**Product**
A bench-top genetic analyzer that separates dye-labelled DNA fragments in sixteen capillaries by electrophoresis and reads them by fluorescence.

**Who needs it and why**
Sequencing and forensic laboratories. They want to load plates, shut the doors and leave runs of up to 3.5 hours, back to back.

**What it must do**
- Take sixteen samples at a time from any well of two 96-well plates, unattended
- Use existing silica capillaries: 0.34 mm outside, 0.05 mm bore, 360 mm ±10% from tip to reading point
- Separate at up to 15 kV, with capillaries held anywhere from 20 to 60 °C
- Renew the polymer before each run: at least 200 µL, at 50 bar or more
- Hold at least 14 mL of buffer at each end
- Read existing dyes, excited at 488 and 514.5 nm, emitting from 530 to 680 nm

**Must fit**
- SBS plates, 127.76 × 85.48 mm, 9 mm well pitch
- 7 mL polymer bottle, 20-400 neck
- Luer syringes for flushing
- One 10 A outlet at 230 V; RJ45 network

**Limits**
- 820 wide × 620 deep × 900 mm high, doors shut
- 100 kg: a four-person lift
- Room at 18 to 30 °C; buffer spills must not reach live parts
- IEC 61010-1; Class 1 to IEC 60825-1
- Opening any door removes high voltage and laser light

**Business**
- 400 a year
- Factory cost under €24,000; all tooling under €120,000
- We are an instrument builder. One technician aligns optics, about four hours per instrument.

**Design reasoning**

**What the brief fixes**

Sixteen tips in two rows of eight, at 9 mm pitch, match the plates. Six positions cover each plate. The hard loads are 50 bar in the polymer, 15 kV at wet tips and a beam that must cross sixteen 0.05 mm bores. I set the pump for 55 bar.

**Choices that set the layout**

| Question | Taken | Weighed | Why it loses |
|---|---|---|---|
| What moves? | Plates on a three-axis deck | The array | Capillaries, oven and high-voltage lead would have to follow |
| Plate arrangement | Side by side | One behind the other | Deck 335 mm plus travel 290 mm sweeps about 625 mm, over the 620 mm outside limit |
| Polymer drive | Screw-driven piston | Compressed gas | Needs a gas supply at 50 bar and does not measure volume |
| Light source | Argon-ion laser | Two solid-state lasers | They save most of the power, but need a combiner and one more alignment |
| Lighting the row | Fixed beams from both edges | Scanning beam | Lights each capillary only part of the time and adds a moving mirror |
| Oven | Peltier module | Heater | Cannot hold 20 °C in a 30 °C room |
| Large housings | Cast polyurethane | Injection moulding | Large steel tools would take too much of the tooling budget |

**A wet front and a dry back**

A 4.76 mm steel floor carries the stage. A 6.35 mm aluminium bulkhead stands on it and carries pump, oven and optics. The bulkhead weighs about 7 kg; in steel it would weigh 21 kg. A sheet-steel liner walls the sample bay off from mains, laser and high-voltage parts. Fourteen 8 mm holes drain the floor.

**Reaching 192 wells**

- The second plate lies 94 mm to the right. The sideways axis has 96 mm from home.
- The farthest well pair needs 112 + 45 = 157 mm forward. The axis has 160 mm.
- The deck drops 45 mm, which leaves 30 mm between tips and septa.
- As it drops, a sprung plate pushes the plate stack off the tips.

Each axis is a ball rail with a Tr8 × 2 lead-screw motor. The screws lock themselves, so the deck stays up without power. A second rail supports the wide bridge.

**Fifty-five bar from a small motor**

A 5 mm piston has 19.6 mm² of area. Its 13 mm from home displaces 255 µL. A 4 mm piston would displace 163 µL, too little.

At 55 bar the thrust is 5.5 × 19.6 = 108 N. With a screw efficiency of 0.36, the torque is 108 × 2 / (2π × 0.36), or about 96 N mm. The motor gives 150 N mm. An 8 mm piston would need about 245 N mm.

Two O-rings seal the piston, squeezed from 2 to 1.65 mm, or 17.5%. Water between them keeps polymer from drying on the piston during long duty. Two Luer fittings serve this water space.

A valve shuts the path to the anode buffer during filling. Pressure acts on the ring between the 5 mm stem and the 3.3 mm seat: 11.1 mm² × 5.5 = 61 N of lift. With the valve shut, a solenoid works through a lever of 62:12 and should press with at least 90 N, an estimate to be checked on the solenoid's force curve at 4 mm and tested. The valve seats while the plunger is still 4 mm from its pole, so the pole does not take the force.

**Keeping 15 kV at the tips**

The steel tips share one plate, potted in epoxy inside a polycarbonate header. The contact pin runs through a 20 mm spigot, which three silicone lips in the socket grip. Door and oven switches have two channels, wired through relays that cut the high voltage, laser enable and shutter. The control board also feeds the pump valve and all four motor drivers through these relays; with the stage motors live, the deck could trap a hand against the tips. The price is that the doors must be shut again to bring the second plate out from under the array.

**Lighting sixteen bores**

Sixteen V-grooves at 0.36 mm pitch hold the row, 5.4 mm between outer axes. One milled block carries three mirrors, the splitter, one imaging lens, the filter and the prism, which are bonded in. This leaves the fold mirror, two condensers and the camera to set, and keeps the technician's work short.

The laser supply takes 7 A, about 1.6 kW at 230 V. At the fan's free flow of 310 m³/h the air warms by about 15 K, and by more through filter and hose, to be worked out for a 30 °C room. A duct carries it out of the back.

**Materials and processes at 400 a year**

| Pieces | Material | Process | What it asks |
|---|---|---|---|
| Cabinet panels, liner, pump cover | Steel DC01 | Laser, bend, powder coat | One thickness, holes clear of bends |
| Floor, bridge, stage brackets | Steel S235, 4.76 mm | Laser, drill, tap; brackets bent | Room for threads |
| Bulkhead | Aluminium 6061-T6 | Laser, drill, tap | Masked threads |
| Doors, fascia, deck, oven shell | Cast polyurethane | Casting | Even walls, brass inserts |
| Windows | Acrylic | Hot draping | Large radii |
| Pump blocks | Acrylic | Milling, drilling, polishing | Straight bores within drill reach |
| Detection block, motor mounts | Aluminium 6061-T6 | Milling | Round inside corners |
| Piston | Zirconia | Pressing, firing, grinding | Plain round form |
| Valve pin, gland, array knob | PEEK | Turning | Round profiles |
| Reservoirs | PMP | Injection moulding | Draft |
| Plate bases, retainers | Polycarbonate | Injection moulding | Draft, cored hooks |
| Septa | Silicone | Compression moulding, slitting | Thin membranes |

The small moulded pieces repeat in each instrument and sell as spares, so they can carry tools.

**What is bought**

Laser and supply, shutter, camera, lenses, mirrors, rails, motors, solenoid, Peltier module, fans, power supplies, check valve, tube nuts and switches.

**Building it**

1. Floor, feet, laser supply and stage.
2. Bulkhead, with optics, oven, array and pump; leak test.
3. Liner, side panels, rear panel and fascia.
4. Wiring; then alignment with the laser running and the array filled. It needs links that bridge both channels of the door and oven switches, not in the model yet, and laser eyewear.
5. Covers and doors; earth, interlock and calibration tests.

**Check against the brief**

- **Sixteen samples, all wells:** met, with 2 mm to spare sideways and 3 mm forward.
- **Capillary length:** to be measured against 324 to 396 mm. Straight lines between the guides add up to about 327 to 334 mm; the curved path is longer. The 0.34 mm outside fits the 0.4 mm electrode tubes.
- **Buffer:** met, about 16 mL at each end against 14 mL.
- **15 kV:** to be tested.
- **20 to 60 °C:** to be tested at both room limits.
- **Polymer:** volume met, 255 µL against 200 µL. The motor can push about 170 N, which leaves about 60 N for seal friction at 55 bar; friction and leakage are to be tested.
- **Dyes:** both laser lines are present, and the filter and prism cover 520 to 700 nm. How much 514.5 nm light the 520 nm glass lets through must be worked out; sensitivity is to be tested.
- **Plates, bottle, syringe, network:** met by the SBS nest, 20-400 cap, 6% Luer taper and RJ45 socket.
- **Outlet:** met. 1,900 W at 230 V is 8.3 A of the 10 A.
- **Size:** met, 740 × 560 × 810 mm including grips and exhaust spigot, within 820 × 620 × 900 mm.
- **Mass:** to be weighed.
- **Back-to-back runs:** seal and septum life to be tested.
- **Spills:** to be tested. The laser supply stands only 20 mm above the floor; if water gets there, it needs a sill.
- **Both standards and door cut-off:** to be tested.
- **Factory cost and tooling:** not costed. Cast housings and folded sheet save tooling; a priced parts list and tool quotes must come before release.
- **Four-hour alignment:** to be tested.

One trade-off remains: the argon laser uses most of the outlet's power. Two hazards stay open. A stalled pump motor can reach 55 × 150/96 = 86 bar, so the blocks need their stress worked out where bores cross, then a proof test above 86 bar. Acrylic shows bubbles but crazes in solvents, so users must clean with water. A crazed block could still burst, so the door relays also stop the pump and release the valve's solenoid, which lets the pressure off into the anode buffer. A burst test must show that the shut doors stop splinters; if they don't, the blocks need a guard.

design.py (build123d, millimetres) builds the pieces and their assembly, and ends with product, the parts list, where each made piece names the folder of its shop programs. Its other words: bodies: what moves as one, the first standing still; joins: how the copies of a body hold; joints: a tree, each at 0 in the pose drawn; after: joints that move first; stops: copies that meet at the end of a range; loops: pins that close a linkage; couples: gears, screws, belts and cables; followers: pushed along until they touch; springs: their two ends; cables: drawn only; order: each copy with the way it comes from, and how far; show: about six seconds of the product at work; along: threaded on before the wire is fixed; pushed: stays until it is moved on; in_place: wound, tied or threaded where it sits; yearly: how many are made in a year; spec: the ratings, loads, sizes and flows of such a product; harnesses: wires and cables with their ends, holds and runs, cut to length. Part 1 of 4:

FILE: design.py
import math
from functools import cache

from build123d import *


UP, DOWN, FRONT, BACK, LEFT, RIGHT = (0, 0, 1), (0, 0, -1), (0, -1, 0), (0, 1, 0), (-1, 0, 0), (1, 0, 0)
CUT, KEEP = Mode.SUBTRACT, Mode.INTERSECT
THIN, SHEET, PANEL, GAUGE, PLATE = 1.21, 1.52, 1.9, 3.04, 4.76  # stock thicknesses
PITCH = {3: 0.5, 4: 0.7, 5: 0.5, 6: 1, 6.35: 0.907, 10: 1}  # of the tapped holes
PORT, PORT_DEPTH = 6.35, 7  # 1/4-28 flat-bottom port

# Cabinet. Its datum lies on the bench, under the middle of the front posts' face.
HALF, HEIGHT, REAR = 370, 810, 368.5
FLOOR, SEAM, SILL, GAP = 72, 242, 262, 3
PLINTH_HALF, PLINTH_Y, PLINTH_Z, PLINTH_R = 359, (-137, 359), 25, 12
BOSS_LENGTH, FOOT_HEIGHT = 43, 14
WALL, WALL_BACK = 90, 96.35  # the bulkhead's faces
BAY_X, BAY_TOP = (-32, 287), 331
LINER_X, RISER = (-82, 290), 20  # the wet bay's walls, and the laser supply's height over the floor
RAIL_Z, COLUMN_X, POST_X, REAR_SEAM = 778, -165, 325, 250
BOW_Y = 5200  # the front is bowed about an upright axis here
NOSE, ROOT = (-162, 341), (-60, 371)  # y, z of the ledge's edges
SKIN, SIDE, PANE, BOND, MARGIN = 6, 4, 3, 0.15, 0.4
SPLIT, GRIP_TOP, GRIP_PROUD, RECESS = -40, 292, 8, 12
DOOR_X = {-1: (-HALF - 1, SPLIT - 1), 1: (SPLIT + 1, HALF + 1)}
WINDOW_X = {-1: (-152, SPLIT - 1), 1: (SPLIT + 1, 284)}
WINDOW_TOP = {-1: 641, 1: 412}
FINGER_X, FINGER_TOP, LIP = {-1: (-146, SPLIT - 20), 1: (SPLIT + 20, 278)}, 263, 3  # the pocket behind each grip
REED_X, REED_Z, CATCH_Z = {-1: -75, 1: -5}, 793, 252
HINGE_X, HINGE_Y, HINGE_Z, SWING = 360.5, -18, (440, 722), 105
BUTTONS = {"Power button": (-300, 153), "Tray button": (-203, 153), "Light key": (335, 223)}
LAMP_X, LAMP_Z, SWITCH_Y, PCB = -257, (140, 153, 166), -135, 1.6
PANEL_BOARD, KEY_BOARD, CONTROL_BOARD = (150, 44), (54, 24), (200, 160)
PANEL_HOLES, KEY_HOLES = [(x, y) for x in (-70, 70) for y in (-16, 16)], [(-22, 0), (22, 0)]
CONTROL_HOLES = [(x, y) for x in (-95, 0, 95) for y in (-75, 75)] + [(-95, 0), (95, 0)]
JACK, FILTER_X, FILTER_Z = (68, -58), 170, 300

# Array and labware
ARRAY_Y, CELL_X, CELL_Z = 40, 53, 447
CAPILLARY, ROW_PITCH, CELL_SIZE = 0.34, 0.36, (24, 14, 1.2)
WELL, TIP_X, TIP_Z, HEADER_Z, HEADER_TOP = 9, 125, 310, 331, 348
TIPS = [(WELL * (i - 3.5), WELL * (j - 0.5)) for i in range(8) for j in range(2)]
BUNDLE, BUNDLE_LENGTH, HEAD = [(0.45 * (i - 1.5), 0.45 * (j - 1.5)) for j in range(4) for i in range(4)], 30, 3.6
SEPTUM_TOP, STRIP_X, STRIP_TRAVEL = 325, 41, 15
ELECTRODE_Z, FOIL = 338, 0.61
CONTACT_PIN, SPIGOT, SPIGOT_LENGTH, SOCKET_LENGTH, HOUSING_LENGTH = 3, 8, 20, 14, 58  # the high-voltage plug
CONTACT_Z, WING_Z = ELECTRODE_Z + FOIL + CONTACT_PIN / 2, HEADER_TOP - 4
MEMBRANE, SLIT = 0.5, (2.4, 0.02)  # of the septa
DECK_X, DECK_Z, LANE, PLATE_Y, NEST_Z, TROUGH_Z = 172, 264, 94, 152, 298, 301.5
LANES, TROUGH_Y = (TIP_X, TIP_X + LANE), (ARRAY_Y, ARRAY_Y + 26)
SBS, NEST, LEDGE, PLATE_HEIGHT, MAT = (85.48, 127.76), (86.1, 128.3), 9, 14.35, 1.6  # SBS plate and nest
HOOK_Y, HOOK_Z = NEST[1] / 2 + 2.3, -(MAT + PLATE_HEIGHT + 2)
TROUGH, BIG_TRAY, SMALL_TRAY, TRAY_PULL = (76, 21, 21.5), (114, 104, 26), (42, 40, 13), 64
SPRING = {"wire": 0.6, "outer": 6.5, "active_coils": 14, "free_length": 35, "fitted_length": 15}

# Linear axes: x along the travel from the motor mount, z up from the rail's seat
CARRIAGE, CARRIAGE_TOP, SCREW_Z, BLOCK_TOP, LEAD, HOME = 42, 16, 28, 58, 2, 2
TRAVEL = {"Y": 162, "X": 98, "Z": 47, "Pump": 15}
RIDE = HOME + CARRIAGE / 2
BRIDGE_Y, BRIDGE_Z, IDLER_X, LIFT_Y = 222, FLOOR + BLOCK_TOP, 265, 178
LIFT_Z, STEM_Y = BRIDGE_Z + PLATE + BLOCK_TOP, LIFT_Y - BLOCK_TOP - PLATE

# Pump
PUMP_X, BLOCK_X, BLOCK_Y, BLOCK_Z = -61, (-92, -28), (25, 55), (412, 469)
PISTON, PISTON_LENGTH, SEAL_BORE, SEAL_ROOM, GLAND, TRAP = 5, 83, 8.3, 2.4, 7, 6
TRAP_Z, LINK_X = BLOCK_Z[1] - GLAND - SEAL_ROOM - TRAP / 2, -46
VALVE_X, LOWER_Z, SEAT_Z, ANODE_X, ANODE_Z, NOZZLE, BOSS = -82, (313, 348), 318, -92, 327, 20, 10
JAR_BORE, JAR_HEIGHT, JAR_SEAL_Z, BOTTLE_X, BOTTLE_Z = 28.55, 43, 307.5, -140, 280
PIVOT_Y, PIVOT_Z, SOLENOID_Y, PULL, FORK_PLAY, SEAT = 51, 360, WALL_BACK + 16.8, 10, 0.7, 3.3
COIL_Z, OVERTRAVEL, NOSE_R, SEAT_SLOPE = 49, 4, 6, math.tan(math.radians(20))  # the valve seats while the plunger is still 4 from its pole
NOSE_Z, JAR_DROP = 1.5 + FORK_PLAY + NOSE_R, NOZZLE + 2
LEVER_TURN = math.atan(PULL / (SOLENOID_Y - PIVOT_Y))
VALVE_LIFT = (PIVOT_Y - ARRAY_Y) * math.sin(LEVER_TURN) + NOSE_Z * (1 - math.cos(LEVER_TURN)) - FORK_PLAY
SLANT = math.sqrt(0.5)
TUBE, TUBE_BEND, LINK_BEND, SEAL_MOUTH = 3.2, 10, 25, 9.3
SUPPLY_PATH = [(PUMP_X, 405), (PUMP_X, 378), (BOTTLE_X, 354), (BOTTLE_X, BOTTLE_Z + 4)]
LINK_PATH = [(LINK_X, BLOCK_Z[0] + PORT_DEPTH), (LINK_X, SEAT_Z + 3 + LINK_X - VALVE_X), (VALVE_X + 23 * SLANT, SEAT_Z + 3 + 23 * SLANT)]

# Oven
OVEN_X, OVEN_Z, OVEN_Y, SPREADER_Y = (20, 285), (333, 748), 28, 54
SPREADER_BACK = SPREADER_Y + GAUGE
DRAIN, DRAIN_BEND, DRAIN_X, DRAIN_Y, DRAIN_Z = 6, 12, 212, 335, 354.5
DRAIN_PATH = [(DRAIN_Y, FLOOR - 25), (DRAIN_Y, DRAIN_Z - 9), (SPREADER_Y + 0.2, DRAIN_Z)]
CAVITY = [(96, 368), (DRAIN_X, 356), (246, 356, 28), (246, 680, 25), (208, 719, 25), (52, 719, 30), (52, 645, 20), (104, 556, 40), (104, 388, 30)]
SEAL_LINE = [(90, 349, 6), (256, 349, 38), (256, 686, 30), (212, 738, 25), (34, 738, 45), (34, 632, 15), (90, 550, 20)]
SPREADER = [(84, 362, 4), (170, 353, 4), (190, 346, 4), (264, 346, 30), (264, 736, 30), (44, 736, 20), (44, 610, 4), (84, 545, 4)]
OVEN_HINGE, OVEN_LUGS, OVEN_SWING, OVEN_DOOR_Y = (292, 10), (380, 690), 100, (-6, 26)
LATCH, INTERLOCK, PELTIER = (46, 572), (33, 606), (170, 627)
KEYWAY, RAMP, RAMP_ANGLE, KNOB, GASKET = (17.5, 5.5), 3, 20, 32, 4
COVER_X, HEADER_SILL, TONGUE_X = 88, (90.4, 4.5), (91, 95)
SINK_Y, SINK, FIN_PITCH, FAN_HOLE, DISC = 97, 100, 7.15, 35.75, 0.6

# Optics
BENCH_X, BENCH_Y, ARM = (CELL_X - 16, CELL_X + 16), (17, 184), 60
BEAM_Y, LASER_X, LASER_Z, SEAT_Y = WALL_BACK + 55, -185, 650, ARRAY_Y - CAPILLARY / 2 + CELL_SIZE[2]
BACK_FOCUS, SLIDE_Z, SLIDE, BEAM_TUBE, FOLD_BAR, FOLD_OFFSET = 45.4, 33, (16, 8.9), 12.7, 38.1, 5.5
LENS_SPRING = {"wire": 0.5, "outer": 4, "active_coils": 8, "free_length": 15, "fitted_length": 11}
FLAP = (13, 427)  # y, z of the cell door's pin


def at(x, y, z, way=UP, across=None):
    """A place whose z axis points along way."""
    return Plane((x, y, z), x_dir=across or (BACK if way[0] else RIGHT), z_dir=way).location


def grid(xs, ys, zs, way=UP):
    return [at(x, y, z, way) for x in xs for y in ys for z in zs]


def on(bases, places):
    return [base * place for base in bases for place in places]


def sunk(places, depth):
    return on(places, [Pos(0, 0, -depth)])


def front(x):
    """y of the bowed lower front."""
    return BOW_Y - math.sqrt((BOW_Y - NOSE[0]) ** 2 - x * x)


# Places of pieces
AXES = {"Y": at(0, BRIDGE_Y + RIDE, FLOOR, UP, FRONT), "X": at(DECK_X + RIDE, BRIDGE_Y, BRIDGE_Z + PLATE, UP, LEFT),
        "Z": at(DECK_X, LIFT_Y, 178, FRONT, DOWN), "Pump": at(PUMP_X, WALL, 546, FRONT, DOWN)}
RAILS = {**AXES, "Idler": Pos(IDLER_X, 0) * AXES["Y"]}
RIDERS = {name: place * Pos(RIDE, 0) for name, place in RAILS.items()}
FEET = grid((-300, 300), (-98, 320), [FLOOR - PLATE - BOSS_LENGTH])
HINGES = {s: [at(s * HINGE_X, HINGE_Y, z, (0, 0, -s), (-s, 0, 0)) for z in HINGE_Z] for s in (-1, 1)}
LEAVES = {s: on([Pos(0, 0, 14)], HINGES[s]) for s in (-1, 1)}
KNUCKLES = grid((-HINGE_X, HINGE_X), [HINGE_Y], [z + 7 for z in HINGE_Z]) + [at(*OVEN_HINGE, z + 14) for z in OVEN_LUGS]
REEDS = grid(REED_X.values(), [-SHEET], [REED_Z], FRONT)
MAGNETS = {s: at(x, -SHEET - 4.2, REED_Z, BACK) for s, x in REED_X.items()}
CATCH = at(SPLIT, NOSE[0] + RECESS + 1, CATCH_Z, FRONT)
SWITCHES = {name: at(x, SWITCH_Y, z, FRONT) for name, (x, z) in BUTTONS.items()}
PANEL_AT, KEY_AT = at(-251.5, SWITCH_Y + PCB, LAMP_Z[1], FRONT), SWITCHES["Light key"] * Pos(0, 0, -PCB)
CONTROL_AT = at(-230, WALL_BACK + 10, 450, BACK, LEFT)
INLET, COUPLER = at(-120, REAR + SHEET, 170, BACK, LEFT), at(-270, REAR + SHEET, 228, BACK, LEFT)
SUPPLY, LASER_SUPPLY, HV_MODULE = at(LINER_X[0] - SHEET, 250, 260, LEFT, FRONT), at(-255, 210, FLOOR + RISER), at(215, WALL_BACK, 480, BACK, LEFT)
LASER, SHUTTER = at(LASER_X, WALL_BACK, LASER_Z, BACK), at(3.3, WALL_BACK, LASER_Z, BACK)
LAMPS = [at(-156, WALL, 395, FRONT), at(305, WALL, 315, FRONT)]
EARTHS = [*[at(x, y, FLOOR, UP, way) for x, y, way in ((-200, 340, RIGHT), (-116, 330, FRONT), (-160, 330, FRONT), (318, 170, FRONT), (318, 295, BACK))],
          at(318, WALL_BACK, 150, BACK, DOWN), at(262, WALL_BACK, 562, BACK, LEFT), at(318, REAR - 2, 150, FRONT, DOWN)]
OVEN_EARTH = at(176, SPREADER_BACK, 564, BACK)
ANGLES = grid((-200, 310), [WALL], [FLOOR])
NESTS, TROUGHS = grid(LANES, [PLATE_Y], [NEST_Z]), grid(LANES, TROUGH_Y, [TROUGH_Z])
PLATE_SENSORS = on(NESTS, [Pos(12, 59, -0.2)])  # by the rear edges
CONTACT = at(TIP_X, SPREADER_Y, CONTACT_Z, BACK)
HEADER, GUIDES = at(TIP_X, ARRAY_Y, HEADER_Z), grid((TIP_X - STRIP_X, TIP_X + STRIP_X), [ARRAY_Y], [SEPTUM_TOP + 3])
COMBS = [at(186, SPREADER_Y, 440, (0.6, 0, 0.8)), at(172, SPREADER_Y, 487, LEFT)]
BLOWERS = [at(218, SPREADER_Y, 402, FRONT), at(88, SPREADER_Y, 682, FRONT, UP)]
SINK_AT, CUTOUT, PROBE = at(PELTIER[0], SINK_Y, PELTIER[1], BACK), at(150, SPREADER_BACK, 572, BACK), at(195, SPREADER_BACK, 580, BACK)
LATCH_AT, INTERLOCK_AT = at(LATCH[0], OVEN_DOOR_Y[0], LATCH[1], FRONT), at(INTERLOCK[0], OVEN_Y, INTERLOCK[1], FRONT, UP)
CELL, BARREL = at(CELL_X, ARRAY_Y - CAPILLARY / 2, CELL_Z, BACK), at(CELL_X, BENCH_Y[1], CELL_Z, BACK)  # the capillaries' axes lie in the beams' plane
MIRRORS = [at(CELL_X, y, CELL_Z + z, (0, v * SLANT, w * SLANT)) for y, z, v, w in ((BEAM_Y, -ARM, -1, 1), (ARRAY_Y, -ARM, 1, 1), (ARRAY_Y, ARM, 1, -1))]
SPLITTER, FOLD = at(CELL_X, BEAM_Y, CELL_Z + ARM, (0, -SLANT, SLANT)), at(CELL_X, BEAM_Y, LASER_Z, (-SLANT, 0, -SLANT))
FOLD_BLOCK, FOLD_FACE = at(CELL_X - FOLD_OFFSET, WALL_BACK, LASER_Z - FOLD_OFFSET), FOLD * at(0, 0, -0.4, DOWN)
BEAM_PORTS = [at(CELL_X, BEAM_Y, LASER_Z, way) * Pos(0, 0, FOLD_OFFSET + FOLD_BAR / 2) for way in (LEFT, DOWN)]
BEAM_TUBES = {"Short beam tube": BEAM_PORTS[0].position.X - SHUTTER.position.X - 8.3, "Long beam tube": BEAM_PORTS[1].position.Z - CELL_Z - 75.3}
SLIDES = [at(CELL_X, ARRAY_Y, CELL_Z + s * SLIDE_Z, (0, 0, s)) for s in (-1, 1)]
ADJUSTERS = grid([CELL_X], BENCH_Y[:1], (CELL_Z - SLIDE_Z, CELL_Z + SLIDE_Z), FRONT)
SLEEVE = 24.96
FOCUS_CLAMPS = [at(0, 0, 24, way) * Pos(0, 0, SLEEVE / 2 + 5) for way in (LEFT, FRONT)]
GLANDS = [at(PUMP_X, ARRAY_Y, BLOCK_Z[1]), at(VALVE_X, ARRAY_Y, LOWER_Z[1])]
TRAP_PORTS = [at(PUMP_X, BLOCK_Y[0], TRAP_Z, FRONT), at(BLOCK_X[0], ARRAY_Y, TRAP_Z, LEFT)]
INLET_PORT, LINK_PORT = grid((PUMP_X, LINK_X), [ARRAY_Y], BLOCK_Z[:1], DOWN)
VALVE_PORT = at(VALVE_X, ARRAY_Y, SEAT_Z + 3, (SLANT, 0, SLANT)) * Pos(0, 0, 30)
ARRAY_PORT = at(BLOCK_X[1], ARRAY_Y, CELL_Z, RIGHT)
BLOCK_PINS = [at(x, BLOCK_Y[0], z, FRONT) for x, z in ((-80, 439), (-36, 429), (-108, 321), (-56, 321))]
SOLENOID = at(VALVE_X, SOLENOID_Y, PIVOT_Z)
BIG_TRAY_AT, SMALL_TRAY_AT = at(-99, 24, SILL + 6 - BIG_TRAY[2]), at(-13, 48, 352)

# Wiring. A bundle runs along the x axis of its tie mount.
WIRE_HOLES = {name: at(x, WALL_BACK, z, BACK) for name, (x, z) in {"panel": (-250, 232), "pump": (-105, 560), "switch": (38, INTERLOCK[1]), "blower 1": (232, 432), "blower 2": (88, 645), "doors": (SPLIT, 787)}.items()}
LINER_HOLE = at(LINER_X[0] - SHEET, 128, 118, LEFT)
TIES = {
    **{name: at(x, WALL_BACK, z, BACK, way) for name, x, z, way in (
        ("s1", -215, 325, DOWN), ("p1", -250, 325, DOWN), ("a1", -183, 310, DOWN), ("a2", -125, 170, DOWN), ("m1", -150, 553, RIGHT),
        ("v1", -116, 385, DOWN), ("o1", -85, 515, RIGHT), ("o2", 0, 566, RIGHT), ("o3", 62, 566, RIGHT), ("o4", 135, 534, RIGHT), ("o5", 292, 490, DOWN),
        ("d1", -80, 468, RIGHT), ("d2", 10, 346, RIGHT), ("d3", 100, 400, UP), ("d4", 270, 370, RIGHT), ("l1", -250, 553, UP), ("l2", -20, 598, RIGHT), ("l3", -20, 735, UP))},
    **{name: at(x, y, z, UP, way) for name, x, y, z, way in (
        ("p2", -250, 10, FLOOR, FRONT), ("p3", -130, -100, FLOOR, RIGHT), ("p4", 80, -100, FLOOR, RIGHT), ("p5", 270, -100, FLOOR, RIGHT),
        ("n1", -138, 262, FLOOR, FRONT), ("y1", -43, 180, FLOOR, BACK), ("a3", -66, 180, FLOOR, BACK), ("b1", -5, 285, BRIDGE_Z + PLATE, FRONT), ("b2", 75, 263, BRIDGE_Z + PLATE, RIGHT),
        ("b3", 135, 286, BRIDGE_Z + PLATE, RIGHT), ("b4", 145, 263, BRIDGE_Z + PLATE, RIGHT), ("z1", 195, 286, LIFT_Z + PLATE, LEFT), ("z2", 148, 215, LIFT_Z + PLATE, FRONT))},
    "u1": at(PANEL - HALF, 235, 400, RIGHT, UP), "u2": at(PANEL - HALF, 190, 400, RIGHT, UP), "k1": at(DECK_X + 12, 224, 278, BACK, DOWN),
}
ANCHORS = {"Floor": ("a3", "n1"), "Bridge": ("b1", "b3"), "Lift bracket": ("z1",)}  # the mounts of the travelling loops and the mains lead are also screwed down

# Hole patterns of repeated pieces and bought units, at the screw heads' seats
MOTOR_HOLES = grid([-4], (-15.5, 15.5), (SCREW_Z - 15.5, SCREW_Z + 15.5), RIGHT)  # NEMA 17
EAR_HOLES, NUT_HOLES = grid([-5], (-26.5, 26.5), [6]), grid([-17.5], [0], (SCREW_Z - 8, SCREW_Z + 8), LEFT)
RIDER_HOLES, SENSOR_HOLE = grid((-10, 10), (-12.5, 12.5), [BLOCK_TOP]), [at(10, -21, 7.5)]
BRACKET_HOLES, LEAF_HOLES = grid([26.5], [13], (-21, 21), FRONT), grid((22, 35), [-8], [0], BACK)
ANGLE_HOLES = grid((-10, 10), [-25], [GAUGE]) + grid((-10, 10), [-GAUGE], [25], FRONT)
GLAND_HOLES, BLOWER_HOLES = [at(5.5, -5.5, 3), at(-5.5, 5.5, 3)], [at(-23, 14, 15), at(23, -14, 15)]
SUPPLY_HOLES, LASER_SUPPLY_HOLES = grid((-75, 75), (-25, 25), [-SHEET], DOWN), grid((-55, 55), (-100, 100), [2])
LASER_HOLES, HV_HOLES, SHUTTER_HOLES = grid((-130, 130), (-66, 66), [6]), grid((-55, 55), (-25, 25), [2]), grid([0], (-22, 22), [2])
EXHAUST_HOLES, SOLENOID_HOLES = grid((-52.5, 52.5), (-52.5, 52.5), [158 + PANEL]), grid([0], [-16.8], (COIL_Z - 14, COIL_Z + 14), FRONT)


def rail_holes(travel):
    count = int((CARRIAGE + travel - 12) // 40) + 1
    return [at((CARRIAGE + travel) / 2 + 40 * (i - (count - 1) / 2), 0, 5.5) for i in range(count)]


def far_end(axis):
    return AXES[axis] * Pos(CARRIAGE + TRAVEL[axis] + 10, 0)


# Fasteners by what they hold: kind and places. Those in metal on the axes, solenoid, fans and heat sink take thread locker.
FIX = {
    "sides": ("Button screw M4x6", grid((-345, 345), (20, 70, 345), [FLOOR + PANEL])),
    "angles": ("Button screw M4x8", on(ANGLES, ANGLE_HOLES)),
    "liner": ("Button screw M4x6", grid((LINER_X[0] - 11.5, LINER_X[1] + 11.5), (165, 285), [FLOOR + SHEET])),
    **{f"{host} anchors": ("Button screw M3x6", [TIES[name] * Pos(0, 6.3, 1.5) for name in names]) for host, names in ANCHORS.items()},
    "column": ("Button screw M4x12", grid([-335], [-SHEET], (325, 578, 765), FRONT)),
    "post": ("Button screw M4x12", grid([335], [0], (325, 578, 765), FRONT)),
    "pillars": ("Button screw M4x16", grid((-335, 335), [WALL_BACK], (325, 578, 765), BACK)),
    "column back": ("Cap screw M3x10", grid([COLUMN_X - 13], [WALL_BACK], (290, 560, 750), BACK)),
    "top": ("Button screw M4x6", grid((-335, 335), [-SHEET], [REED_Z], FRONT) + grid((-335, 335), [REAR + SHEET], [REED_Z], BACK)),
    "rear panel": ("Button screw M4x6", grid((-345, 345), [REAR + SHEET], (95, 230), BACK)),
    "rear cover": ("Button screw M4x6", grid((-345, 345), [REAR + SHEET], (275, 515, 755), BACK)),
    "filter": ("Button screw M3x6", grid((FILTER_X - 80, FILTER_X + 80), [REAR + SHEET + THIN], [FILTER_Z - 14], BACK)),
    "shelf": ("Button screw M4x6", grid((-290, -180, -50), [WALL - SHEET], [SILL - 32], FRONT)),
    "fascia": ("Button screw M4x8", grid((-350, 350), [PANEL], (100, 190), BACK)),
    "brackets": ("Button screw M4x12", on(HINGES[-1] + HINGES[1], BRACKET_HOLES)),
    **{f"leaves {s}": ("Cap screw M4x12", on(LEAVES[s], LEAF_HOLES)) for s in (-1, 1)},
    **{f"grip {s}": ("Button screw M3x6", [at(x, front(x) + 7, 274, BACK) for x in (WINDOW_X[s][0] + 22, WINDOW_X[s][1] - 22)]) for s in (-1, 1)},
    "switch boards": ("Button screw M3x6", [PANEL_AT * at(x, y, 0, DOWN) for x, y in PANEL_HOLES] + [KEY_AT * at(x, y, 0, DOWN) for x, y in KEY_HOLES]),
    "control board": ("Button screw M3x6", [CONTROL_AT * at(x, y, PCB) for x, y in CONTROL_HOLES]),
    "inlet": ("Button screw M3x8", on([INLET], grid((-20, 20), [0], [3]))),
    "earth": ("Earth stud M4x12", on(EARTHS[:5], [at(0, 0, -PLATE, DOWN)])),
    "bulkhead earth": ("Earth stud M4x12", on(EARTHS[5:7], [at(0, 0, WALL - WALL_BACK, DOWN)])),
    "panel earth": ("Earth stud M4x12", [EARTHS[7] * at(0, 0, -2 - SHEET, DOWN)]),
    "oven earth": ("Button screw M4x6", sunk([OVEN_EARTH], -0.8)),
    "supply": ("Button screw M4x6", on([SUPPLY], SUPPLY_HOLES)),
    "laser supply": ("Button screw M4x8", on([LASER_SUPPLY], LASER_SUPPLY_HOLES)),
    "hv module": ("Button screw M4x8", on([HV_MODULE], HV_HOLES)),
    "laser": ("Cap screw M4x12", on([LASER], LASER_HOLES)),
    "exhaust": ("Cap screw M4x50", on([LASER], EXHAUST_HOLES)),
    "shutter": ("Button screw M4x8", on([SHUTTER], SHUTTER_HOLES)),
    "mirror housing": ("Button screw M4x16", [FOLD_BLOCK * at(11 * s, WALL - WALL_BACK, -11 * s, FRONT) for s in (-1, 1)]),
    "mirror plate": ("Cap screw M3x12", [FOLD * Rot(0, 0, 120 * k) * at(15.5, 0, -2 - PLATE, DOWN) for k in range(3)]),  # they tip and tilt it on its O-ring
    "bench": ("Button screw M4x16", grid((CELL_X - 8, CELL_X + 8), [WALL_BACK + 10], (CELL_Z - 85, CELL_Z + 85), BACK)),
    "bench lid": ("Button screw M3x6", grid([BENCH_X[0] - SHEET], (62, 128), (CELL_Z - 42, CELL_Z + 42), LEFT)),
    "barrel": ("Cap screw M4x12", on([BARREL], grid([0], (-20, 20), [5]))),
    "block covers": ("Cap screw M3x25", grid(OVEN_X[:1], [22], [CELL_Z + z for z in (-69, -50, 50, 69)], LEFT)),
    **{f"{a} rail": ("Cap screw M3x10", on([RAILS[a]], rail_holes(TRAVEL.get(a, TRAVEL["Y"])))) for a in RAILS},
    **{f"{a} motor": ("Cap screw M3x10", on([AXES[a]], MOTOR_HOLES)) for a in AXES},
    **{f"{a} ears": ("Cap screw M4x12", on([AXES[a], far_end(a)], EAR_HOLES)) for a in AXES},
    **{f"{a} sensor": ("Cap screw M3x12", on([AXES[a]], SENSOR_HOLE)) for a in AXES},
    **{f"{a} nut": ("Cap screw M3x10", on([RIDERS[a]], NUT_HOLES)) for a in AXES},
    **{f"{a} rider": ("Cap screw M3x50", sunk(on([RIDERS[a]], RIDER_HOLES), -PLATE)) for a in ("Y", "Idler", "X", "Z")},
    "Pump rider": ("Cap screw M3x45", on([RIDERS["Pump"]], RIDER_HOLES)),
    "deck": ("Cap screw M4x12", grid((DECK_X - 22, DECK_X + 22), (45, 92), [DECK_Z - PLATE], DOWN)),
    "pump gland": ("Cap screw M3x10", on(GLANDS[:1], GLAND_HOLES)),
    "valve gland": ("Cap screw M3x10", on(GLANDS[1:], GLAND_HOLES)),
    "blocks": ("Button screw M4x8", BLOCK_PINS),
    "block pins": ("Button screw M4x12", on(BLOCK_PINS, [at(0, 0, BLOCK_Y[0] - WALL_BACK, DOWN)])),
    "lever post": ("Cap screw M3x12", grid((VALVE_X - 5, VALVE_X + 5), [WALL_BACK], [PIVOT_Z + 16], BACK)),
    "solenoid": ("Button screw M4x10", grid([VALVE_X], [WALL], (PIVOT_Z + COIL_Z - 14, PIVOT_Z + COIL_Z + 14), FRONT)),
    "bottle holder": ("Button screw M4x16", grid((BOTTLE_X - 10, BOTTLE_X + 10), [WALL_BACK], [BOTTLE_Z + 10], BACK)),
    "pump cover": ("Button screw M3x6", grid((-130, -18), [WALL - THIN], (482, 588), FRONT)),
    "tray bracket": ("Button screw M3x6", grid((-28, 2), [WALL - THIN], [372], FRONT)),
    "oven": ("Cap screw M4x12", [at(x, WALL - 6, z, FRONT) for x, z in ((30, 738), (274, 738), (30, 343), (274, 343))]),
    "spreader": ("Button screw M4x8", [at(x, SPREADER_BACK, z, BACK) for x, z in ((254, 420), (254, 660), (160, 727), (96, 500))]),
    "heat block": ("Cap screw M3x10", on([SINK_AT], grid((-15, 15), [0], [SPREADER_Y - SINK_Y], DOWN))),
    "sink": ("Cap screw M4x50", on([SINK_AT], grid((-FAN_HOLE, FAN_HOLE), (-25, 25), [SPREADER_Y - DISC - SINK_Y], DOWN))),  # they clamp the Peltier module, in thermal paste
    "sink fan": ("Cap screw M4x60", on([SINK_AT], grid((-FAN_HOLE, FAN_HOLE), (-FAN_HOLE, FAN_HOLE), [58]))),
    "sensors": ("Button screw M3x6", on([CUTOUT], grid((-12, 12), [0], [1])) + sunk([PROBE], -1)),
    "blowers": ("Cap screw M3x18", on(BLOWERS, BLOWER_HOLES)),
    "fan cover": ("Button screw M3x6", [at(x, OVEN_Y - SHEET, z, FRONT) for x, z in ((46, 668), (98, 725))]),
    "keeper": ("Button screw M3x6", grid([29], [OVEN_Y - SHEET], (LATCH[1] - 12, LATCH[1] + 12), FRONT)),
    "header": ("Thumb screw M3x10", grid((TIP_X - 53, TIP_X + 53), [OVEN_Y - 5], [340], FRONT)),
    "cell door": ("Thumb screw M3x12", [at(CELL_X, BENCH_Y[0] - 8, CELL_Z + 20, FRONT)]),
}
SEATS = {name: places for name, (_, places) in FIX.items()}
# Brass inserts in the castings: thread, and depth below the screw's head
CAST_IN = {"fascia": (4, PANEL), "leaves -1": (4, 6), "leaves 1": (4, 6), "deck": (4, PLATE), "spreader": (4, GAUGE), "grip -1": (3, 2.5),
           "grip 1": (3, 2.5), "switch boards": (3, PCB), "fan cover": (3, SHEET), "keeper": (3, SHEET), "header": (3, 5)}
INSERT = {3: 5, 4: 8}
FIX |= {f"{name} inserts": (f"Insert M{m}x{INSERT[m]}", sunk(SEATS[name], depth)) for name, (m, depth) in CAST_IN.items()}
# Clinch nuts in the sheet, likewise, and their holes
CLINCHED = {"brackets": (4, 5 + PANEL), **dict.fromkeys(("top", "rear panel", "rear cover"), (4, SHEET + PANEL)), "panel earth": (4, SHEET),
            "inlet": (3, 3 + SHEET), "filter": (3, THIN + SHEET), "column back": (3, WALL_BACK - WALL + SHEET)}
CLINCH = {3: 4.2, 4: 5.4}
FIX |= {f"{name} nuts": (f"Clinch nut M{m}", on(SEATS[name], [at(0, 0, -depth, DOWN)])) for name, (m, depth) in CLINCHED.items()}
# A toothed washer under each of these screws bites through the coat, and earths the piece
BONDED, TOOTHED = ("sides", "top", "rear cover", "liner", "oven earth"), 0.5
FIX |= {name: (FIX[name][0], sunk(SEATS[name], -TOOTHED)) for name in BONDED}


# Features, used inside BuildPart

def outline(corners):
    """A face through corners (u, v) or (u, v, radius)."""
    with BuildSketch(mode=Mode.PRIVATE) as sketch:
        Polygon(*[c[:2] for c in corners], align=None)
        for u, v, *radius in corners:
            if any(radius):
                fillet(sketch.vertices().sort_by_distance((u, v, 0))[0], *radius)
    return sketch.face()


def grown(corners, amount):
    with BuildSketch(mode=Mode.PRIVATE) as sketch:
        add(outline(corners))
        offset(amount=amount)
    return sketch.face()


def slab(plane, shape, span, mode=Mode.ADD):
    """Extrudes a face or list of corners, drawn on a main plane, between two coordinates."""
    way, face = Vector(*map(abs, plane.z_dir)), outline(shape) if isinstance(shape, list) else shape
    extrude(Pos(way * min(span)) * plane.location * face, max(span) - min(span), dir=way, mode=mode)


def oblong(us, vs, r=0):
    return [(us[0], vs[0], r), (us[1], vs[0], r), (us[1], vs[1], r), (us[0], vs[1], r)]


def about(middle, size):
    return middle - size / 2, middle + size / 2


def block(xs, ys, zs, mode=Mode.ADD, r=0):
    slab(Plane.XY, oblong(xs, ys, r), zs, mode)


def rod(places, d, length, mode=Mode.ADD):
    """Cylinders that stand on the places; with a negative length they hang from them."""
    with Locations(*sunk(places, -length / 2)):
        Cylinder(d / 2, abs(length), mode=mode)


def drill(places, d, depth):
    rod(places, d, -depth, CUT)


def tap(places, m, depth):
    drill(places, m, depth)
    drill(places, m - PITCH[m], depth + 3 * PITCH[m])


def port(place, bore, depth):
    """1/4-28 flat-bottom port, and the channel behind it."""
    for d, deep in ((PORT, 5.5), (5.5, PORT_DEPTH), (bore, depth)):
        drill([place], d, deep)


def seats(*names):
    return [place for name in names for place in SEATS[name]]


def insert_holes(*names):
    for name in names:
        m, places = CAST_IN[name][0], FIX[f"{name} inserts"][1]
        drill(places, m + 1, INSERT[m])
        drill(places, m + 0.2, INSERT[m] + 1)


def fold(plane, line, t, span, r=None):
    """Bent sheet that lies to the left of the line, with inside radius r (one thickness, if left out)."""
    r, points = r or t, [Vector(p) for p in line]
    ways = [(b - a).normalized() for a, b in zip(points, points[1:])]
    near, far = [], []
    for p, a, b in zip(points, ways[:1] + ways, ways + ways[-1:]):
        q, turn = p + Vector(-a.Y - b.Y, a.X + b.X) * t / (1 + a.dot(b)), round(a.cross(b).Z, 6)
        near.append((p.X, p.Y, turn and r + t * (turn > 0)))
        far.append((q.X, q.Y, turn and r + t * (turn < 0)))
    slab(plane, near + far[::-1], span)


def spin(profile, place=Location(), mode=Mode.ADD):
    """Revolves corners (diameter, z) about the place's z axis."""
    face = outline([(d / 2, *rest) for d, *rest in profile])
    revolve(place * Plane.XZ.location * face, Axis(place), mode=mode)


def turned(*profile):
    with BuildPart() as piece:
        spin(profile)
    return piece.part


def ring(bore, d, length):
    return turned((bore, 0), (d, 0), (d, length), (bore, length))


def pad(xs, ys, zs, r=0):
    with BuildPart() as piece:
        block(xs, ys, zs, r=r)
    return piece.part


def tapered(size, r, zs, mode=Mode.ADD, draft=1, ease=0):
    """A rounded block that has its size at the first z and narrows toward the second, where its edges are eased."""
    less = abs(zs[1] - zs[0]) * math.tan(math.radians(draft))
    body = loft([Pos(0, 0, z) * outline(oblong(about(0, size[0] - 2 * k), about(0, size[1] - 2 * k), r - k)) for z, k in zip(zs, (0, less))], ruled=True, mode=Mode.PRIVATE).solid()
    add(body.fillet(ease, body.edges().filter_by_position(Axis.Z, *about(zs[1], 0.01))) if ease else body, mode=mode)


# Cabinet

def make_floor():
    with BuildPart() as floor:
        block((-PLINTH_HALF, PLINTH_HALF), PLINTH_Y, (FLOOR - PLATE, FLOOR), r=PLINTH_R)
        drill(seats("sides", "angles", "liner", "laser supply", "earth", "Y ears"), 4, 30)
        drill(seats("Y rail", "Idler rail", "Y sensor", "Floor anchors"), 3, 15)
        drill(grid((50, 130, DRAIN_X), (-60, 70, 200, DRAIN_Y), [FLOOR]) + grid([-100], (-50, 50), [FLOOR]), 8, PLATE)  # spills and condensate run off here
    return floor.part


def make_bay_liner():
    """Walls the wet sample bay off from mains, high voltage and laser"""
    left, right = LINER_X
    with BuildPart() as liner:
        fold(Plane.XZ, [(left - 20, FLOOR), (left, FLOOR), (left, BAY_TOP), (right, BAY_TOP), (right, FLOOR), (right + 20, FLOOR)], SHEET, (WALL_BACK + 0.5, REAR - 0.5))
        drill(seats("liner", "supply"), 4.5, 3)
        drill([LINER_HOLE], 22, 3)
        drill([at(DRAIN_X, DRAIN_Y, BAY_TOP + SHEET)], 8, 3)
    return liner.part


def make_plinth():
    """Half of the skirt under the floor."""
    reach = (PLINTH_Y[1] - PLINTH_Y[0]) / 2
    with BuildPart() as plinth:
        fold(Plane.XY, [(-PLINTH_HALF, 0), (-PLINTH_HALF, -reach), (PLINTH_HALF, -reach), (PLINTH_HALF, 0)], PANEL, (0, FLOOR - PLATE - PLINTH_Z), PLINTH_R - PANEL)
    return plinth.part


def make_foot_boss():
    return ring(10, 22, BOSS_LENGTH)  # tapped M10


def make_side_panel(s):
    top, bend = HEIGHT - SHEET, 2 * PANEL
    with BuildPart() as panel:
        fold(Plane.XY, [(s * POST_X, 0), (s * HALF, 0), (s * HALF, REAR), (s * POST_X, REAR)][::s], PANEL, (FLOOR + bend, top - bend))
        fold(Plane.XZ, [(s * 335, FLOOR), (s * HALF, FLOOR), (s * HALF, top), (s * 335, top)][::s], PANEL, (bend, REAR - bend))
        drill(seats("sides", "column", "post"), 4.5, 6)
        for x, _, z in (place.position for place in seats("fascia")):  # slots take up the casting's scatter
            slab(Plane.XZ, oblong(about(x, 7), about(z, 4.5), 2.2), (0, PANEL), CUT)
        drill(seats("brackets", "top", "rear panel", "rear cover"), CLINCH[4], 8)
    return panel.part


def make_top_cover():
    with BuildPart() as cover:
        fold(Plane.YZ, [(REAR + SHEET, RAIL_Z), (REAR + SHEET, HEIGHT), (-SHEET, HEIGHT), (-SHEET, RAIL_Z)], SHEET, (-346, 346))
        drill(seats("top") + grid((-240, 240), [-SHEET], [REED_Z], FRONT), 4.5, 3)
        with Locations(*REEDS):
            Box(24.2, 10.2, 6, mode=CUT)
    return cover.part


def make_rear_panel():
    with BuildPart() as panel:
        block((-365, 365), (REAR, REAR + SHEET), (FLOOR, REAR_SEAM - 0.5))
        drill(seats("rear panel"), 4.5, 3)
        drill(seats("inlet"), CLINCH[3], 6)
        drill(seats("panel earth"), CLINCH[4], 3)
        with Locations(INLET):
            Box(27.5, 47.5, 6, mode=CUT)
        with Locations(COUPLER):
            Box(18.2, 20.2, 6, mode=CUT)
    return panel.part


def make_rear_cover():
    with BuildPart() as cover:
        block((-365, 365), (REAR, REAR + SHEET), (REAR_SEAM, RAIL_Z - 0.5))
        with BuildSketch(Plane.XZ.offset(-REAR)):
            with Locations(PELTIER, (FILTER_X, FILTER_Z + 75)):
                with GridLocations(58, 7.5, 2, 15):
                    SlotOverall(52, 5)
        extrude(amount=-SHEET, mode=CUT)
        drill([at(LASER_X, REAR, LASER_Z, FRONT)], 117, 3)  # the laser's exhaust passes through
        drill(seats("rear cover"), 4.5, 3)
        drill(seats("filter"), CLINCH[3], 6)
    return cover.part


def make_filter_holder():
    y = REAR + SHEET + THIN
    with BuildPart() as holder:
        fold(Plane.YZ, [(y, FILTER_Z - 22), (y, FILTER_Z - THIN), (y + 10.5, FILTER_Z - THIN), (y + 10.5, FILTER_Z + 140)], THIN, about(FILTER_X, 180))
        slab(Plane.XZ, oblong(about(FILTER_X, 140), about(FILTER_Z + 74, 112), 6), (y, y + 15), CUT)
        drill(seats("filter"), 3.4, 3)
    return holder.part


def make_bulkhead():
    span = (WALL, WALL_BACK)
    with BuildPart() as wall:
        slab(Plane.XZ, [(-332, FLOOR), (BAY_X[0], FLOOR), (BAY_X[0], BAY_TOP, 3), (BAY_X[1], BAY_TOP, 3), (BAY_X[1], FLOOR), (332, FLOOR), (332, 80),
                        (366, 80), (366, 803), (-366, 803), (-366, 80), (-332, 80)], span)
        slab(Plane.XZ, oblong(about(CELL_X - 1, 42), about(CELL_Z, 160), 2), span, CUT)
        slab(Plane.XZ, oblong(about(PELTIER[0], 110), (552, 682), 4), span, CUT)
        drill(seats("pillars", "mirror housing", "block pins", "bottle holder", "solenoid"), 4.5, 8)
        drill(seats("column back", "lever post"), 3.4, 8)
        drill(seats("angles", "shelf", "hv module", "laser", "shutter", "bench", "oven", "Pump ears", "bulkhead earth"), 4, 20)
        drill(seats("control board", "Pump rail", "Pump sensor", "pump cover", "tray bracket"), 3, 20)
        drill([at(TIP_X, WALL, CONTACT_Z, FRONT)], 10, 8)
        slab(Plane.XZ, oblong(about(VALVE_X, 7), (PIVOT_Z - 4, PIVOT_Z + 12), 1.5), span, CUT)  # its floor stops the valve lever
        drill([at(x, WALL, z, FRONT) for x, z in ((ANODE_X, ANODE_Z), (-156, 352), (305, 272), (DRAIN_X, DRAIN_Z - 1))], 9, 8)
        drill(WIRE_HOLES.values(), 18, 8)
    return wall.part


def make_pillar():
    with BuildPart() as pillar:
        rod([at(0, 0, 0)], 12.7, WALL - PANEL)
        tap([at(0, 0, 0, DOWN), at(0, 0, WALL - PANEL)], 4, 12)
    return pillar.part


def make_angle():
    with BuildPart() as angle:
        fold(Plane.YZ, [(-35, 0), (0, 0), (0, 35)], GAUGE, (-19, 19))
        drill(ANGLE_HOLES, 4.5, 4)
    return angle.part


def make_column_cover():
    with BuildPart() as cover:
        fold(Plane.XY, [(-345, -SHEET), (COLUMN_X - 28, -SHEET), (COLUMN_X, 28 - SHEET), (COLUMN_X, WALL), (COLUMN_X - 22, WALL)], SHEET, (SILL + 1, RAIL_Z - 1))
        for z in HINGE_Z:
            block((-346, -POST_X), (-3, 1), about(z, 66), CUT)
        drill(seats("column"), 4.5, 3)
        drill(seats("column back"), CLINCH[3], 10)
    return cover.part


def tray_way():
    """The slot in which the drip tray slides forward, clear of jar and bottle holder, to be lifted out."""
    x, y, _ = BIG_TRAY_AT.position
    block(about(x, BIG_TRAY[0] + 1), (y - BIG_TRAY[1] / 2 - TRAY_PULL, y + BIG_TRAY[1] / 2), about(SILL, 12), CUT)


def make_shelf():
    with BuildPart() as shelf:
        fold(Plane.YZ, [(WALL, SILL - 40), (WALL, SILL), (-2, SILL)], SHEET, (1 - POST_X, BAY_X[0] - 4))
        fold(Plane.XZ, [(BAY_X[0], SILL - 14), (BAY_X[0], SILL), (BAY_X[0] - 8, SILL)], SHEET, (-2, WALL - 4))
        tray_way()
        slab(Plane.XZ, oblong((-265, -235), (210, 246), 6), (WALL - 3, WALL), CUT)
        drill(seats("shelf"), 4.5, 3)
    return shelf.part


def make_tray(size):
    length, width, height = size
    with BuildPart() as tray:
        tapered((length + 12, width + 12), 8, (height - 6, height), ease=1.5)
        tapered((length + 8, width + 8), 6, (height - 6, height - 2), CUT)
        tapered((length, width), 6, (height - 2, 0), ease=3)
        tapered((length - 4, width - 4), 4, (height, 2), CUT, ease=1.5)
    return tray.part


def make_tray_bracket():
    x, y, z = SMALL_TRAY_AT.position + (0, 0, SMALL_TRAY[2] - 6 - THIN)
    with BuildPart() as bracket:
        fold(Plane.YZ, [(y - 26, z), (WALL, z), (WALL, z + 21)], THIN, about(x, 54))
        block(about(x, SMALL_TRAY[0] + 1), about(y, SMALL_TRAY[1] + 1), about(z, 6), CUT, 3)
        drill(seats("tray bracket"), 3.4, 3)
    return bracket.part


def bowed(profile):
    """Sweeps a side profile (y, z) across the bowed front."""
    axis = Axis((0, BOW_Y, 0), UP)
    revolve((Plane.YZ.location * outline(profile)).rotate(axis, -5), axis, 10)


@cache
def skin(inset=0, side=0):
    """The body behind the front's surface, or behind one that lies further in."""
    drop = inset * math.tan(math.atan2(ROOT[0] - NOSE[0], ROOT[1] - NOSE[1]) / 2)
    low, high = NOSE[0] + inset, ROOT[0] + inset
    with BuildPart(mode=Mode.PRIVATE) as body:
        bowed([(low, 60), (60, 60), (60, 820), (high, 820), (high, ROOT[1] - drop, 9 + inset), (low, NOSE[1] - drop, max(11 - inset, 4))])
        block((side - HALF, HALF - side), (-200, -GAP), (0, 900), KEEP)
        fillet([e for e in body.edges() if abs(e.center().X) > HALF - side - 1 and e.center().Y < -8 and 70 < e.center().Z < 810], max(10 - inset, 3))
    return body.part


def clipped(body, xs, zs, r=0):
    with BuildPart(mode=Mode.PRIVATE) as part:
        add(body)
        slab(Plane.XZ, oblong(xs, zs, r), (-200, 0), KEEP)
    return part.part


def make_door(s):
    (x0, x1), (w0, w1), edge = DOOR_X[s], WINDOW_X[s], SPLIT + s * (1 + SIDE)
    with BuildPart() as room:
        add(clipped(skin(SKIN, SIDE), (edge, s * HALF), (SEAM, HEIGHT - SIDE)))
        add(clipped(skin(32, 30), (SPLIT, SPLIT + s * 10), (SEAM, HEIGHT - SIDE)))
        block((SPLIT, edge), (NOSE[0] + 8, 0), (SEAM, SILL + 2))
        for z in HINGE_Z:
            block((s * 318, s * HALF), (-70, HINGE_Y - 14), about(z, 96), CUT)  # hinge pad
        block((edge, s * HALF), (-70, -36), about(655, SIDE), CUT)  # rib
        block((s * 335, s * HALF), (-70, -22), about(578, SIDE), CUT)
        block(about(REED_X[s], 26), (-70, MAGNETS[s].position.Y), (REED_Z - 6, HEIGHT), CUT)
        rod(seats(f"grip {s}"), 13, -6, CUT)
        block((SPLIT, SPLIT + s * 17), (-170, CATCH.position.Y - 3.2), (SEAM, CATCH_Z + 7), CUT)  # pad for the strike plate
    with BuildPart() as door:
        add(clipped(skin(), (x0, x1), (SEAM + 1.5, HEIGHT)))
        fillet([e for e in door.edges().group_by(Axis.Z)[-1] if e.center().Y < -8 and abs(e.center().X - SPLIT) > 2], 3)
        add(room.part, mode=CUT)
        add(clipped(skin(-1, 30), (w0, w1), (SEAM, WINDOW_TOP[s])) - skin(PANE + BOND, SIDE), mode=CUT)  # rebate for window and grip
        slab(Plane.XZ, oblong((w0 + 6, w1 - 6), (GRIP_TOP + 5, WINDOW_TOP[s] - 6), 3), (-200, -42), CUT)
        slab(Plane.XZ, oblong(FINGER_X[s], (200, FINGER_TOP), 3), (-200, -130), CUT)
        drill(seats(f"grip {s}"), 3.4, 6)
        drill(FIX[f"grip {s} inserts"][1], 9.4, 4)
        drill([MAGNETS[s]], 6.1, 3)
        insert_holes(f"leaves {s}")
    return door.part


def make_window(s):
    with BuildPart() as window:
        add(clipped(skin(), (WINDOW_X[s][0] + MARGIN, WINDOW_X[s][1] - MARGIN), (GRIP_TOP + MARGIN, WINDOW_TOP[s] - MARGIN)))
        add(skin(PANE, SIDE), mode=CUT)
    return window.part


def make_grip(s):
    y = NOSE[0]
    with BuildPart() as grip:
        bowed([(y - GRIP_PROUD, SEAM + 1.5, 1.5), (y + PANE, SEAM + 1.5), (y + PANE, GRIP_TOP), (y, GRIP_TOP), (y - GRIP_PROUD, GRIP_TOP - 9, 3)])
        block(WINDOW_X[s], (-200, 0), (0, HEIGHT), KEEP)
        add(clipped(skin(LIP - GRIP_PROUD, 30), FINGER_X[s], (200, FINGER_TOP), 3), mode=CUT)  # fingers hook in behind its lip, 17 from the sill
        rod(FIX[f"grip {s} inserts"][1], 9, -4)
        insert_holes(f"grip {s}")
    return grip.part

def make_fascia():
    across, recess = (-HALF - 1, HALF + 1), (WINDOW_X[-1][0], WINDOW_X[1][1])
    with BuildPart() as room:
        add(clipped(skin(SKIN, SIDE), across, (FLOOR + SIDE, SEAM - 5)))
        block((recess[0] - 5, recess[1] + 5), (-200, -125), (202, SEAM), CUT)
        add(clipped(skin(RECESS + SIDE, 20), (-336, 336), (200, SILL - SIDE)))
        rod(FIX["switch boards inserts"][1], 9, -30, CUT)
    with BuildPart() as fascia:
        add(clipped(skin(), across, (FLOOR, SEAM - 1)))
        slab(Plane.XZ, oblong(recess, (207, 300), 7), (-200, -125), CUT)
        add(clipped(skin(RECESS, 10), across, (200, SILL)))  # the sill behind the doors
        for s in (-1, 1):
            block((s * 340, s * HALF), (-34, 0), (SEAM - 1, SILL), CUT)
        add(room.part, mode=CUT)
        block((-350, 350), (-128, 0), (FLOOR, FLOOR + SIDE), CUT)
        add(clipped(skin(RECESS + SIDE, 20), BAY_X, (SEAM, SILL + 1)), mode=CUT)
        tray_way()
        block((BAY_X[0] - SIDE, BAY_X[0]), (NOSE[0] + RECESS + 2, -GAP), (SILL - 20, SILL - 1))  # rib under the tray's right rail
        for place in FIX["fascia inserts"][1]:
            x, _, z = place.position
            rod([place], 12, -146)
            block((x, math.copysign(HALF - 2, x)), (-140, -GAP), about(z, SIDE))
        for name, d in (("Power button", 26.8), ("Tray button", 18.8)):
            rod([SWITCHES[name]], d, 40, CUT)
        x, z = BUTTONS["Light key"]
        slab(Plane.XZ, oblong(about(x, 29.8), about(z, 13.8), 1.5), (-170, -142), CUT)
        for z in LAMP_Z:
            block(about(LAMP_X, 12.1), (-170, -140), about(z, 6.1), CUT)
        slab(Plane.XZ, oblong(about(SPLIT, 35), about(CATCH_Z, 15), 7), (-152, CATCH.position.Y), CUT)
        with Locations(CATCH):
            Box(24.2, 8.2, 26, mode=CUT)
        insert_holes("fascia", "switch boards")
    return fascia.part


def make_hinge_bracket():
    c, s = math.cos(math.radians(SWING)), math.sin(math.radians(SWING))
    edge = lambda x, off: (x, (off + c * x) / s)
    with BuildPart() as bracket:
        slab(Plane.XY, [(0, 0), edge(5 * c, -5), (*edge(32, -5), 6), (32, -HINGE_Y), (21, -HINGE_Y), (*edge(21, 5), 4), edge(-5 * c, 5)], (-7, 7))
        slab(Plane.XY, [(8, -7.2), (17, -7.2), edge(17, 0), edge(8, 0)], (-14, 14))
        Cylinder(5, 14)
        block((21, 32), (13, -HINGE_Y), (-27, 27))
        drill([at(0, 0, 7)], 5, 14)
        drill(BRACKET_HOLES, 4.5, 5)
    return bracket.part


def make_hinge_leaf():
    with BuildPart() as leaf:
        slab(Plane.XY, [(-5, -14), (40, -14), (40, -8), (5, -8, 3.5), (5, 2, 4), (0, 7, 3.5), (0, 15), (-5, 15)], (-6, 6))
        drill([at(0, 0, 6)], 5.2, 12)
        drill(LEAF_HOLES, 4.5, 6)
    return leaf.part


def make_button(name, d):
    """Its collar meets the fascia before it can leave the switch's plunger."""
    top = SWITCH_Y - front(BUTTONS[name][0]) + 1
    return turned((6.7, 4.5), (d + 2, 4.5), (d + 2, top - 8.7), (d, top - 8.7), (d, top - 1), (d - 2, top), (0, top), (0, 7.5), (6.7, 7.5))


def make_light_key():
    with BuildPart() as key:
        block((-16, 16), (-8, 8), (4.5, 8.5), r=2)
        block((-14.5, 14.5), (-6.5, 6.5), (7, 15.5), r=1.5)
        rod([at(0, 0, 4.5)], 6.7, 3, CUT)
    return key.part


def make_light_pipe():
    return pad((-6, 6), (front(LAMP_X) - SWITCH_Y, -2.5), (-3, 3), 0.5)


def make_board(size, holes):
    with BuildPart() as board:
        block(about(0, size[0]), about(0, size[1]), (0, PCB))
        drill([at(x, y, PCB) for x, y in holes], 3.2, PCB)
    return board.part


# Linear axes and autosampler

def eared(width, height):
    half = width / 2
    slab(Plane.YZ, [(-31, 0), (31, 0), (31, 6), (half, 6, 1.7), (half, height, 3), (-half, height, 3), (-half, 6, 1.7), (-31, 6)], (-10, 0))
    drill(EAR_HOLES, 4.5, 6)


def make_motor_mount():
    with BuildPart() as mount:
        eared(42, 49)
        drill([at(0, 0, SCREW_Z, RIGHT)], 22.1, 10)
        drill(MOTOR_HOLES, 3.4, 6)
        rod(MOTOR_HOLES, 6.2, 4, CUT)
    return mount.part


def make_end_block():
    """Steadies the lead screw and stops the carriage"""
    with BuildPart() as end:
        eared(32, 37)
        drill([at(0, 0, SCREW_Z, RIGHT)], 8.2, 10)
    return end.part


def make_nut_block():
    with BuildPart() as nut:
        block((-14, 14), (-16, 16), (CARRIAGE_TOP, BLOCK_TOP))
        drill([at(-14, 0, SCREW_Z, LEFT)], 10.4, 28)
        drill(RIDER_HOLES, 3.6, BLOCK_TOP)
        tap(NUT_HOLES, 3, 11.5)
    return nut.part


def make_crosshead():
    with BuildPart() as head:
        add(make_nut_block())
        drill([at(14, 0, WALL - ARRAY_Y, RIGHT)], PISTON + 0.1, 18)
        drill([at(5, 0, BLOCK_TOP)], 3, 8)
    return head.part


def make_bridge():
    with BuildPart() as bridge:
        block((-18, IDLER_X + 18), (BRIDGE_Y - 35, BRIDGE_Y + 75), (BRIDGE_Z, BRIDGE_Z + PLATE), r=4)
        drill(seats("Y rider", "Idler rider"), 3.4, 6)
        drill(seats("X rail", "X sensor", "Bridge anchors"), 3, 15)
        drill(seats("X ears"), 4, 15)
    return bridge.part


def make_lift_bracket():
    with BuildPart() as bracket:
        fold(Plane.YZ, [(BRIDGE_Y + 75, LIFT_Z + PLATE), (LIFT_Y, LIFT_Z + PLATE), (LIFT_Y, FLOOR + 5)], PLATE, about(DECK_X, 68))
        drill(seats("X rider"), 3.4, 6)
        drill(seats("Z rail", "Z sensor", "Lift bracket anchors"), 3, 15)
        drill(seats("Z ears"), 4, 15)
    return bracket.part


def make_deck_bracket():
    with BuildPart() as bracket:
        fold(Plane.YZ, [(STEM_Y + PLATE, 138), (STEM_Y + PLATE, DECK_Z), (35, DECK_Z)], PLATE, about(DECK_X, 68))
        drill(seats("Z rider"), 3.4, 6)
        drill(seats("deck"), 4.5, 6)
    return bracket.part


def keyed(width, length, r):
    """The outline of a plate base's foot: one corner is cut off, so that it fits one way only."""
    x, y = width / 2, length / 2
    return [(-x, -y, r), (x, -y, r), (x, y - 12, r), (x - 12, y, r), (-x, y, r)]


def make_deck():
    with BuildPart() as deck:
        block(about(DECK_X, 190), (22, 224), (DECK_Z, NEST_Z + 3), r=5)
        block(about(DECK_X, 190), (22, 81), (DECK_Z, 318), r=5)
        for xs in ((DECK_X - 90, DECK_X - 28), about(DECK_X, 32), (DECK_X + 28, DECK_X + 90)):
            block(xs, (27, 219), (DECK_Z, 288), CUT, 4)
        block(about(DECK_X, 90), (122, 182), (DECK_Z, 277), CUT)  # clears the lift motor
        for x in LANES:
            slab(Plane.XY, Pos(x, PLATE_Y) * outline(keyed(78.3, 118.3, 4)), (NEST_Z, 320), CUT)
            extrude(Pos(x, PLATE_Y, NEST_Z + 3) * grown(keyed(78.3, 118.3, 4), 0.8), -1, taper=45, mode=CUT)  # lead-in
            block(about(x, 56), (20, 76), (293, 320), CUT)
            for y in TROUGH_Y:
                block(about(x, TROUGH[0] + 0.4), about(y, TROUGH[1] + 0.4), (TROUGH_Z, 320), CUT, 3)
        with Locations(*PLATE_SENSORS):
            Box(8.2, 26.2, 12, mode=CUT)
        insert_holes("deck")
    return deck.part


def make_reservoir():
    length, width, height = TROUGH
    with BuildPart() as reservoir:
        tapered((length, width), 4, (height, 0), ease=1.5)
        tapered((length - 2.4, width - 2.4), 2.8, (height, 13.7), CUT)
        tapered((length - 3.2, width - 3.2), 2.4, (13.7, 1.2), CUT, ease=0.8)  # the step marks 16 mL
    return reservoir.part


def septum_ports(spots, floor, top, slit):
    """Funnels whose thin floors are slit with a blade after moulding: they wipe the tips, and close behind them."""
    with Locations(*[(x, y, floor) for x, y in spots]):
        with Locations((0, 0, MEMBRANE)):
            Cone(1.4, 2.5, top - floor - MEMBRANE, align=(Align.CENTER, Align.CENTER, Align.MIN), mode=CUT)
        if slit:
            Box(*SLIT, 3 * MEMBRANE, mode=CUT)
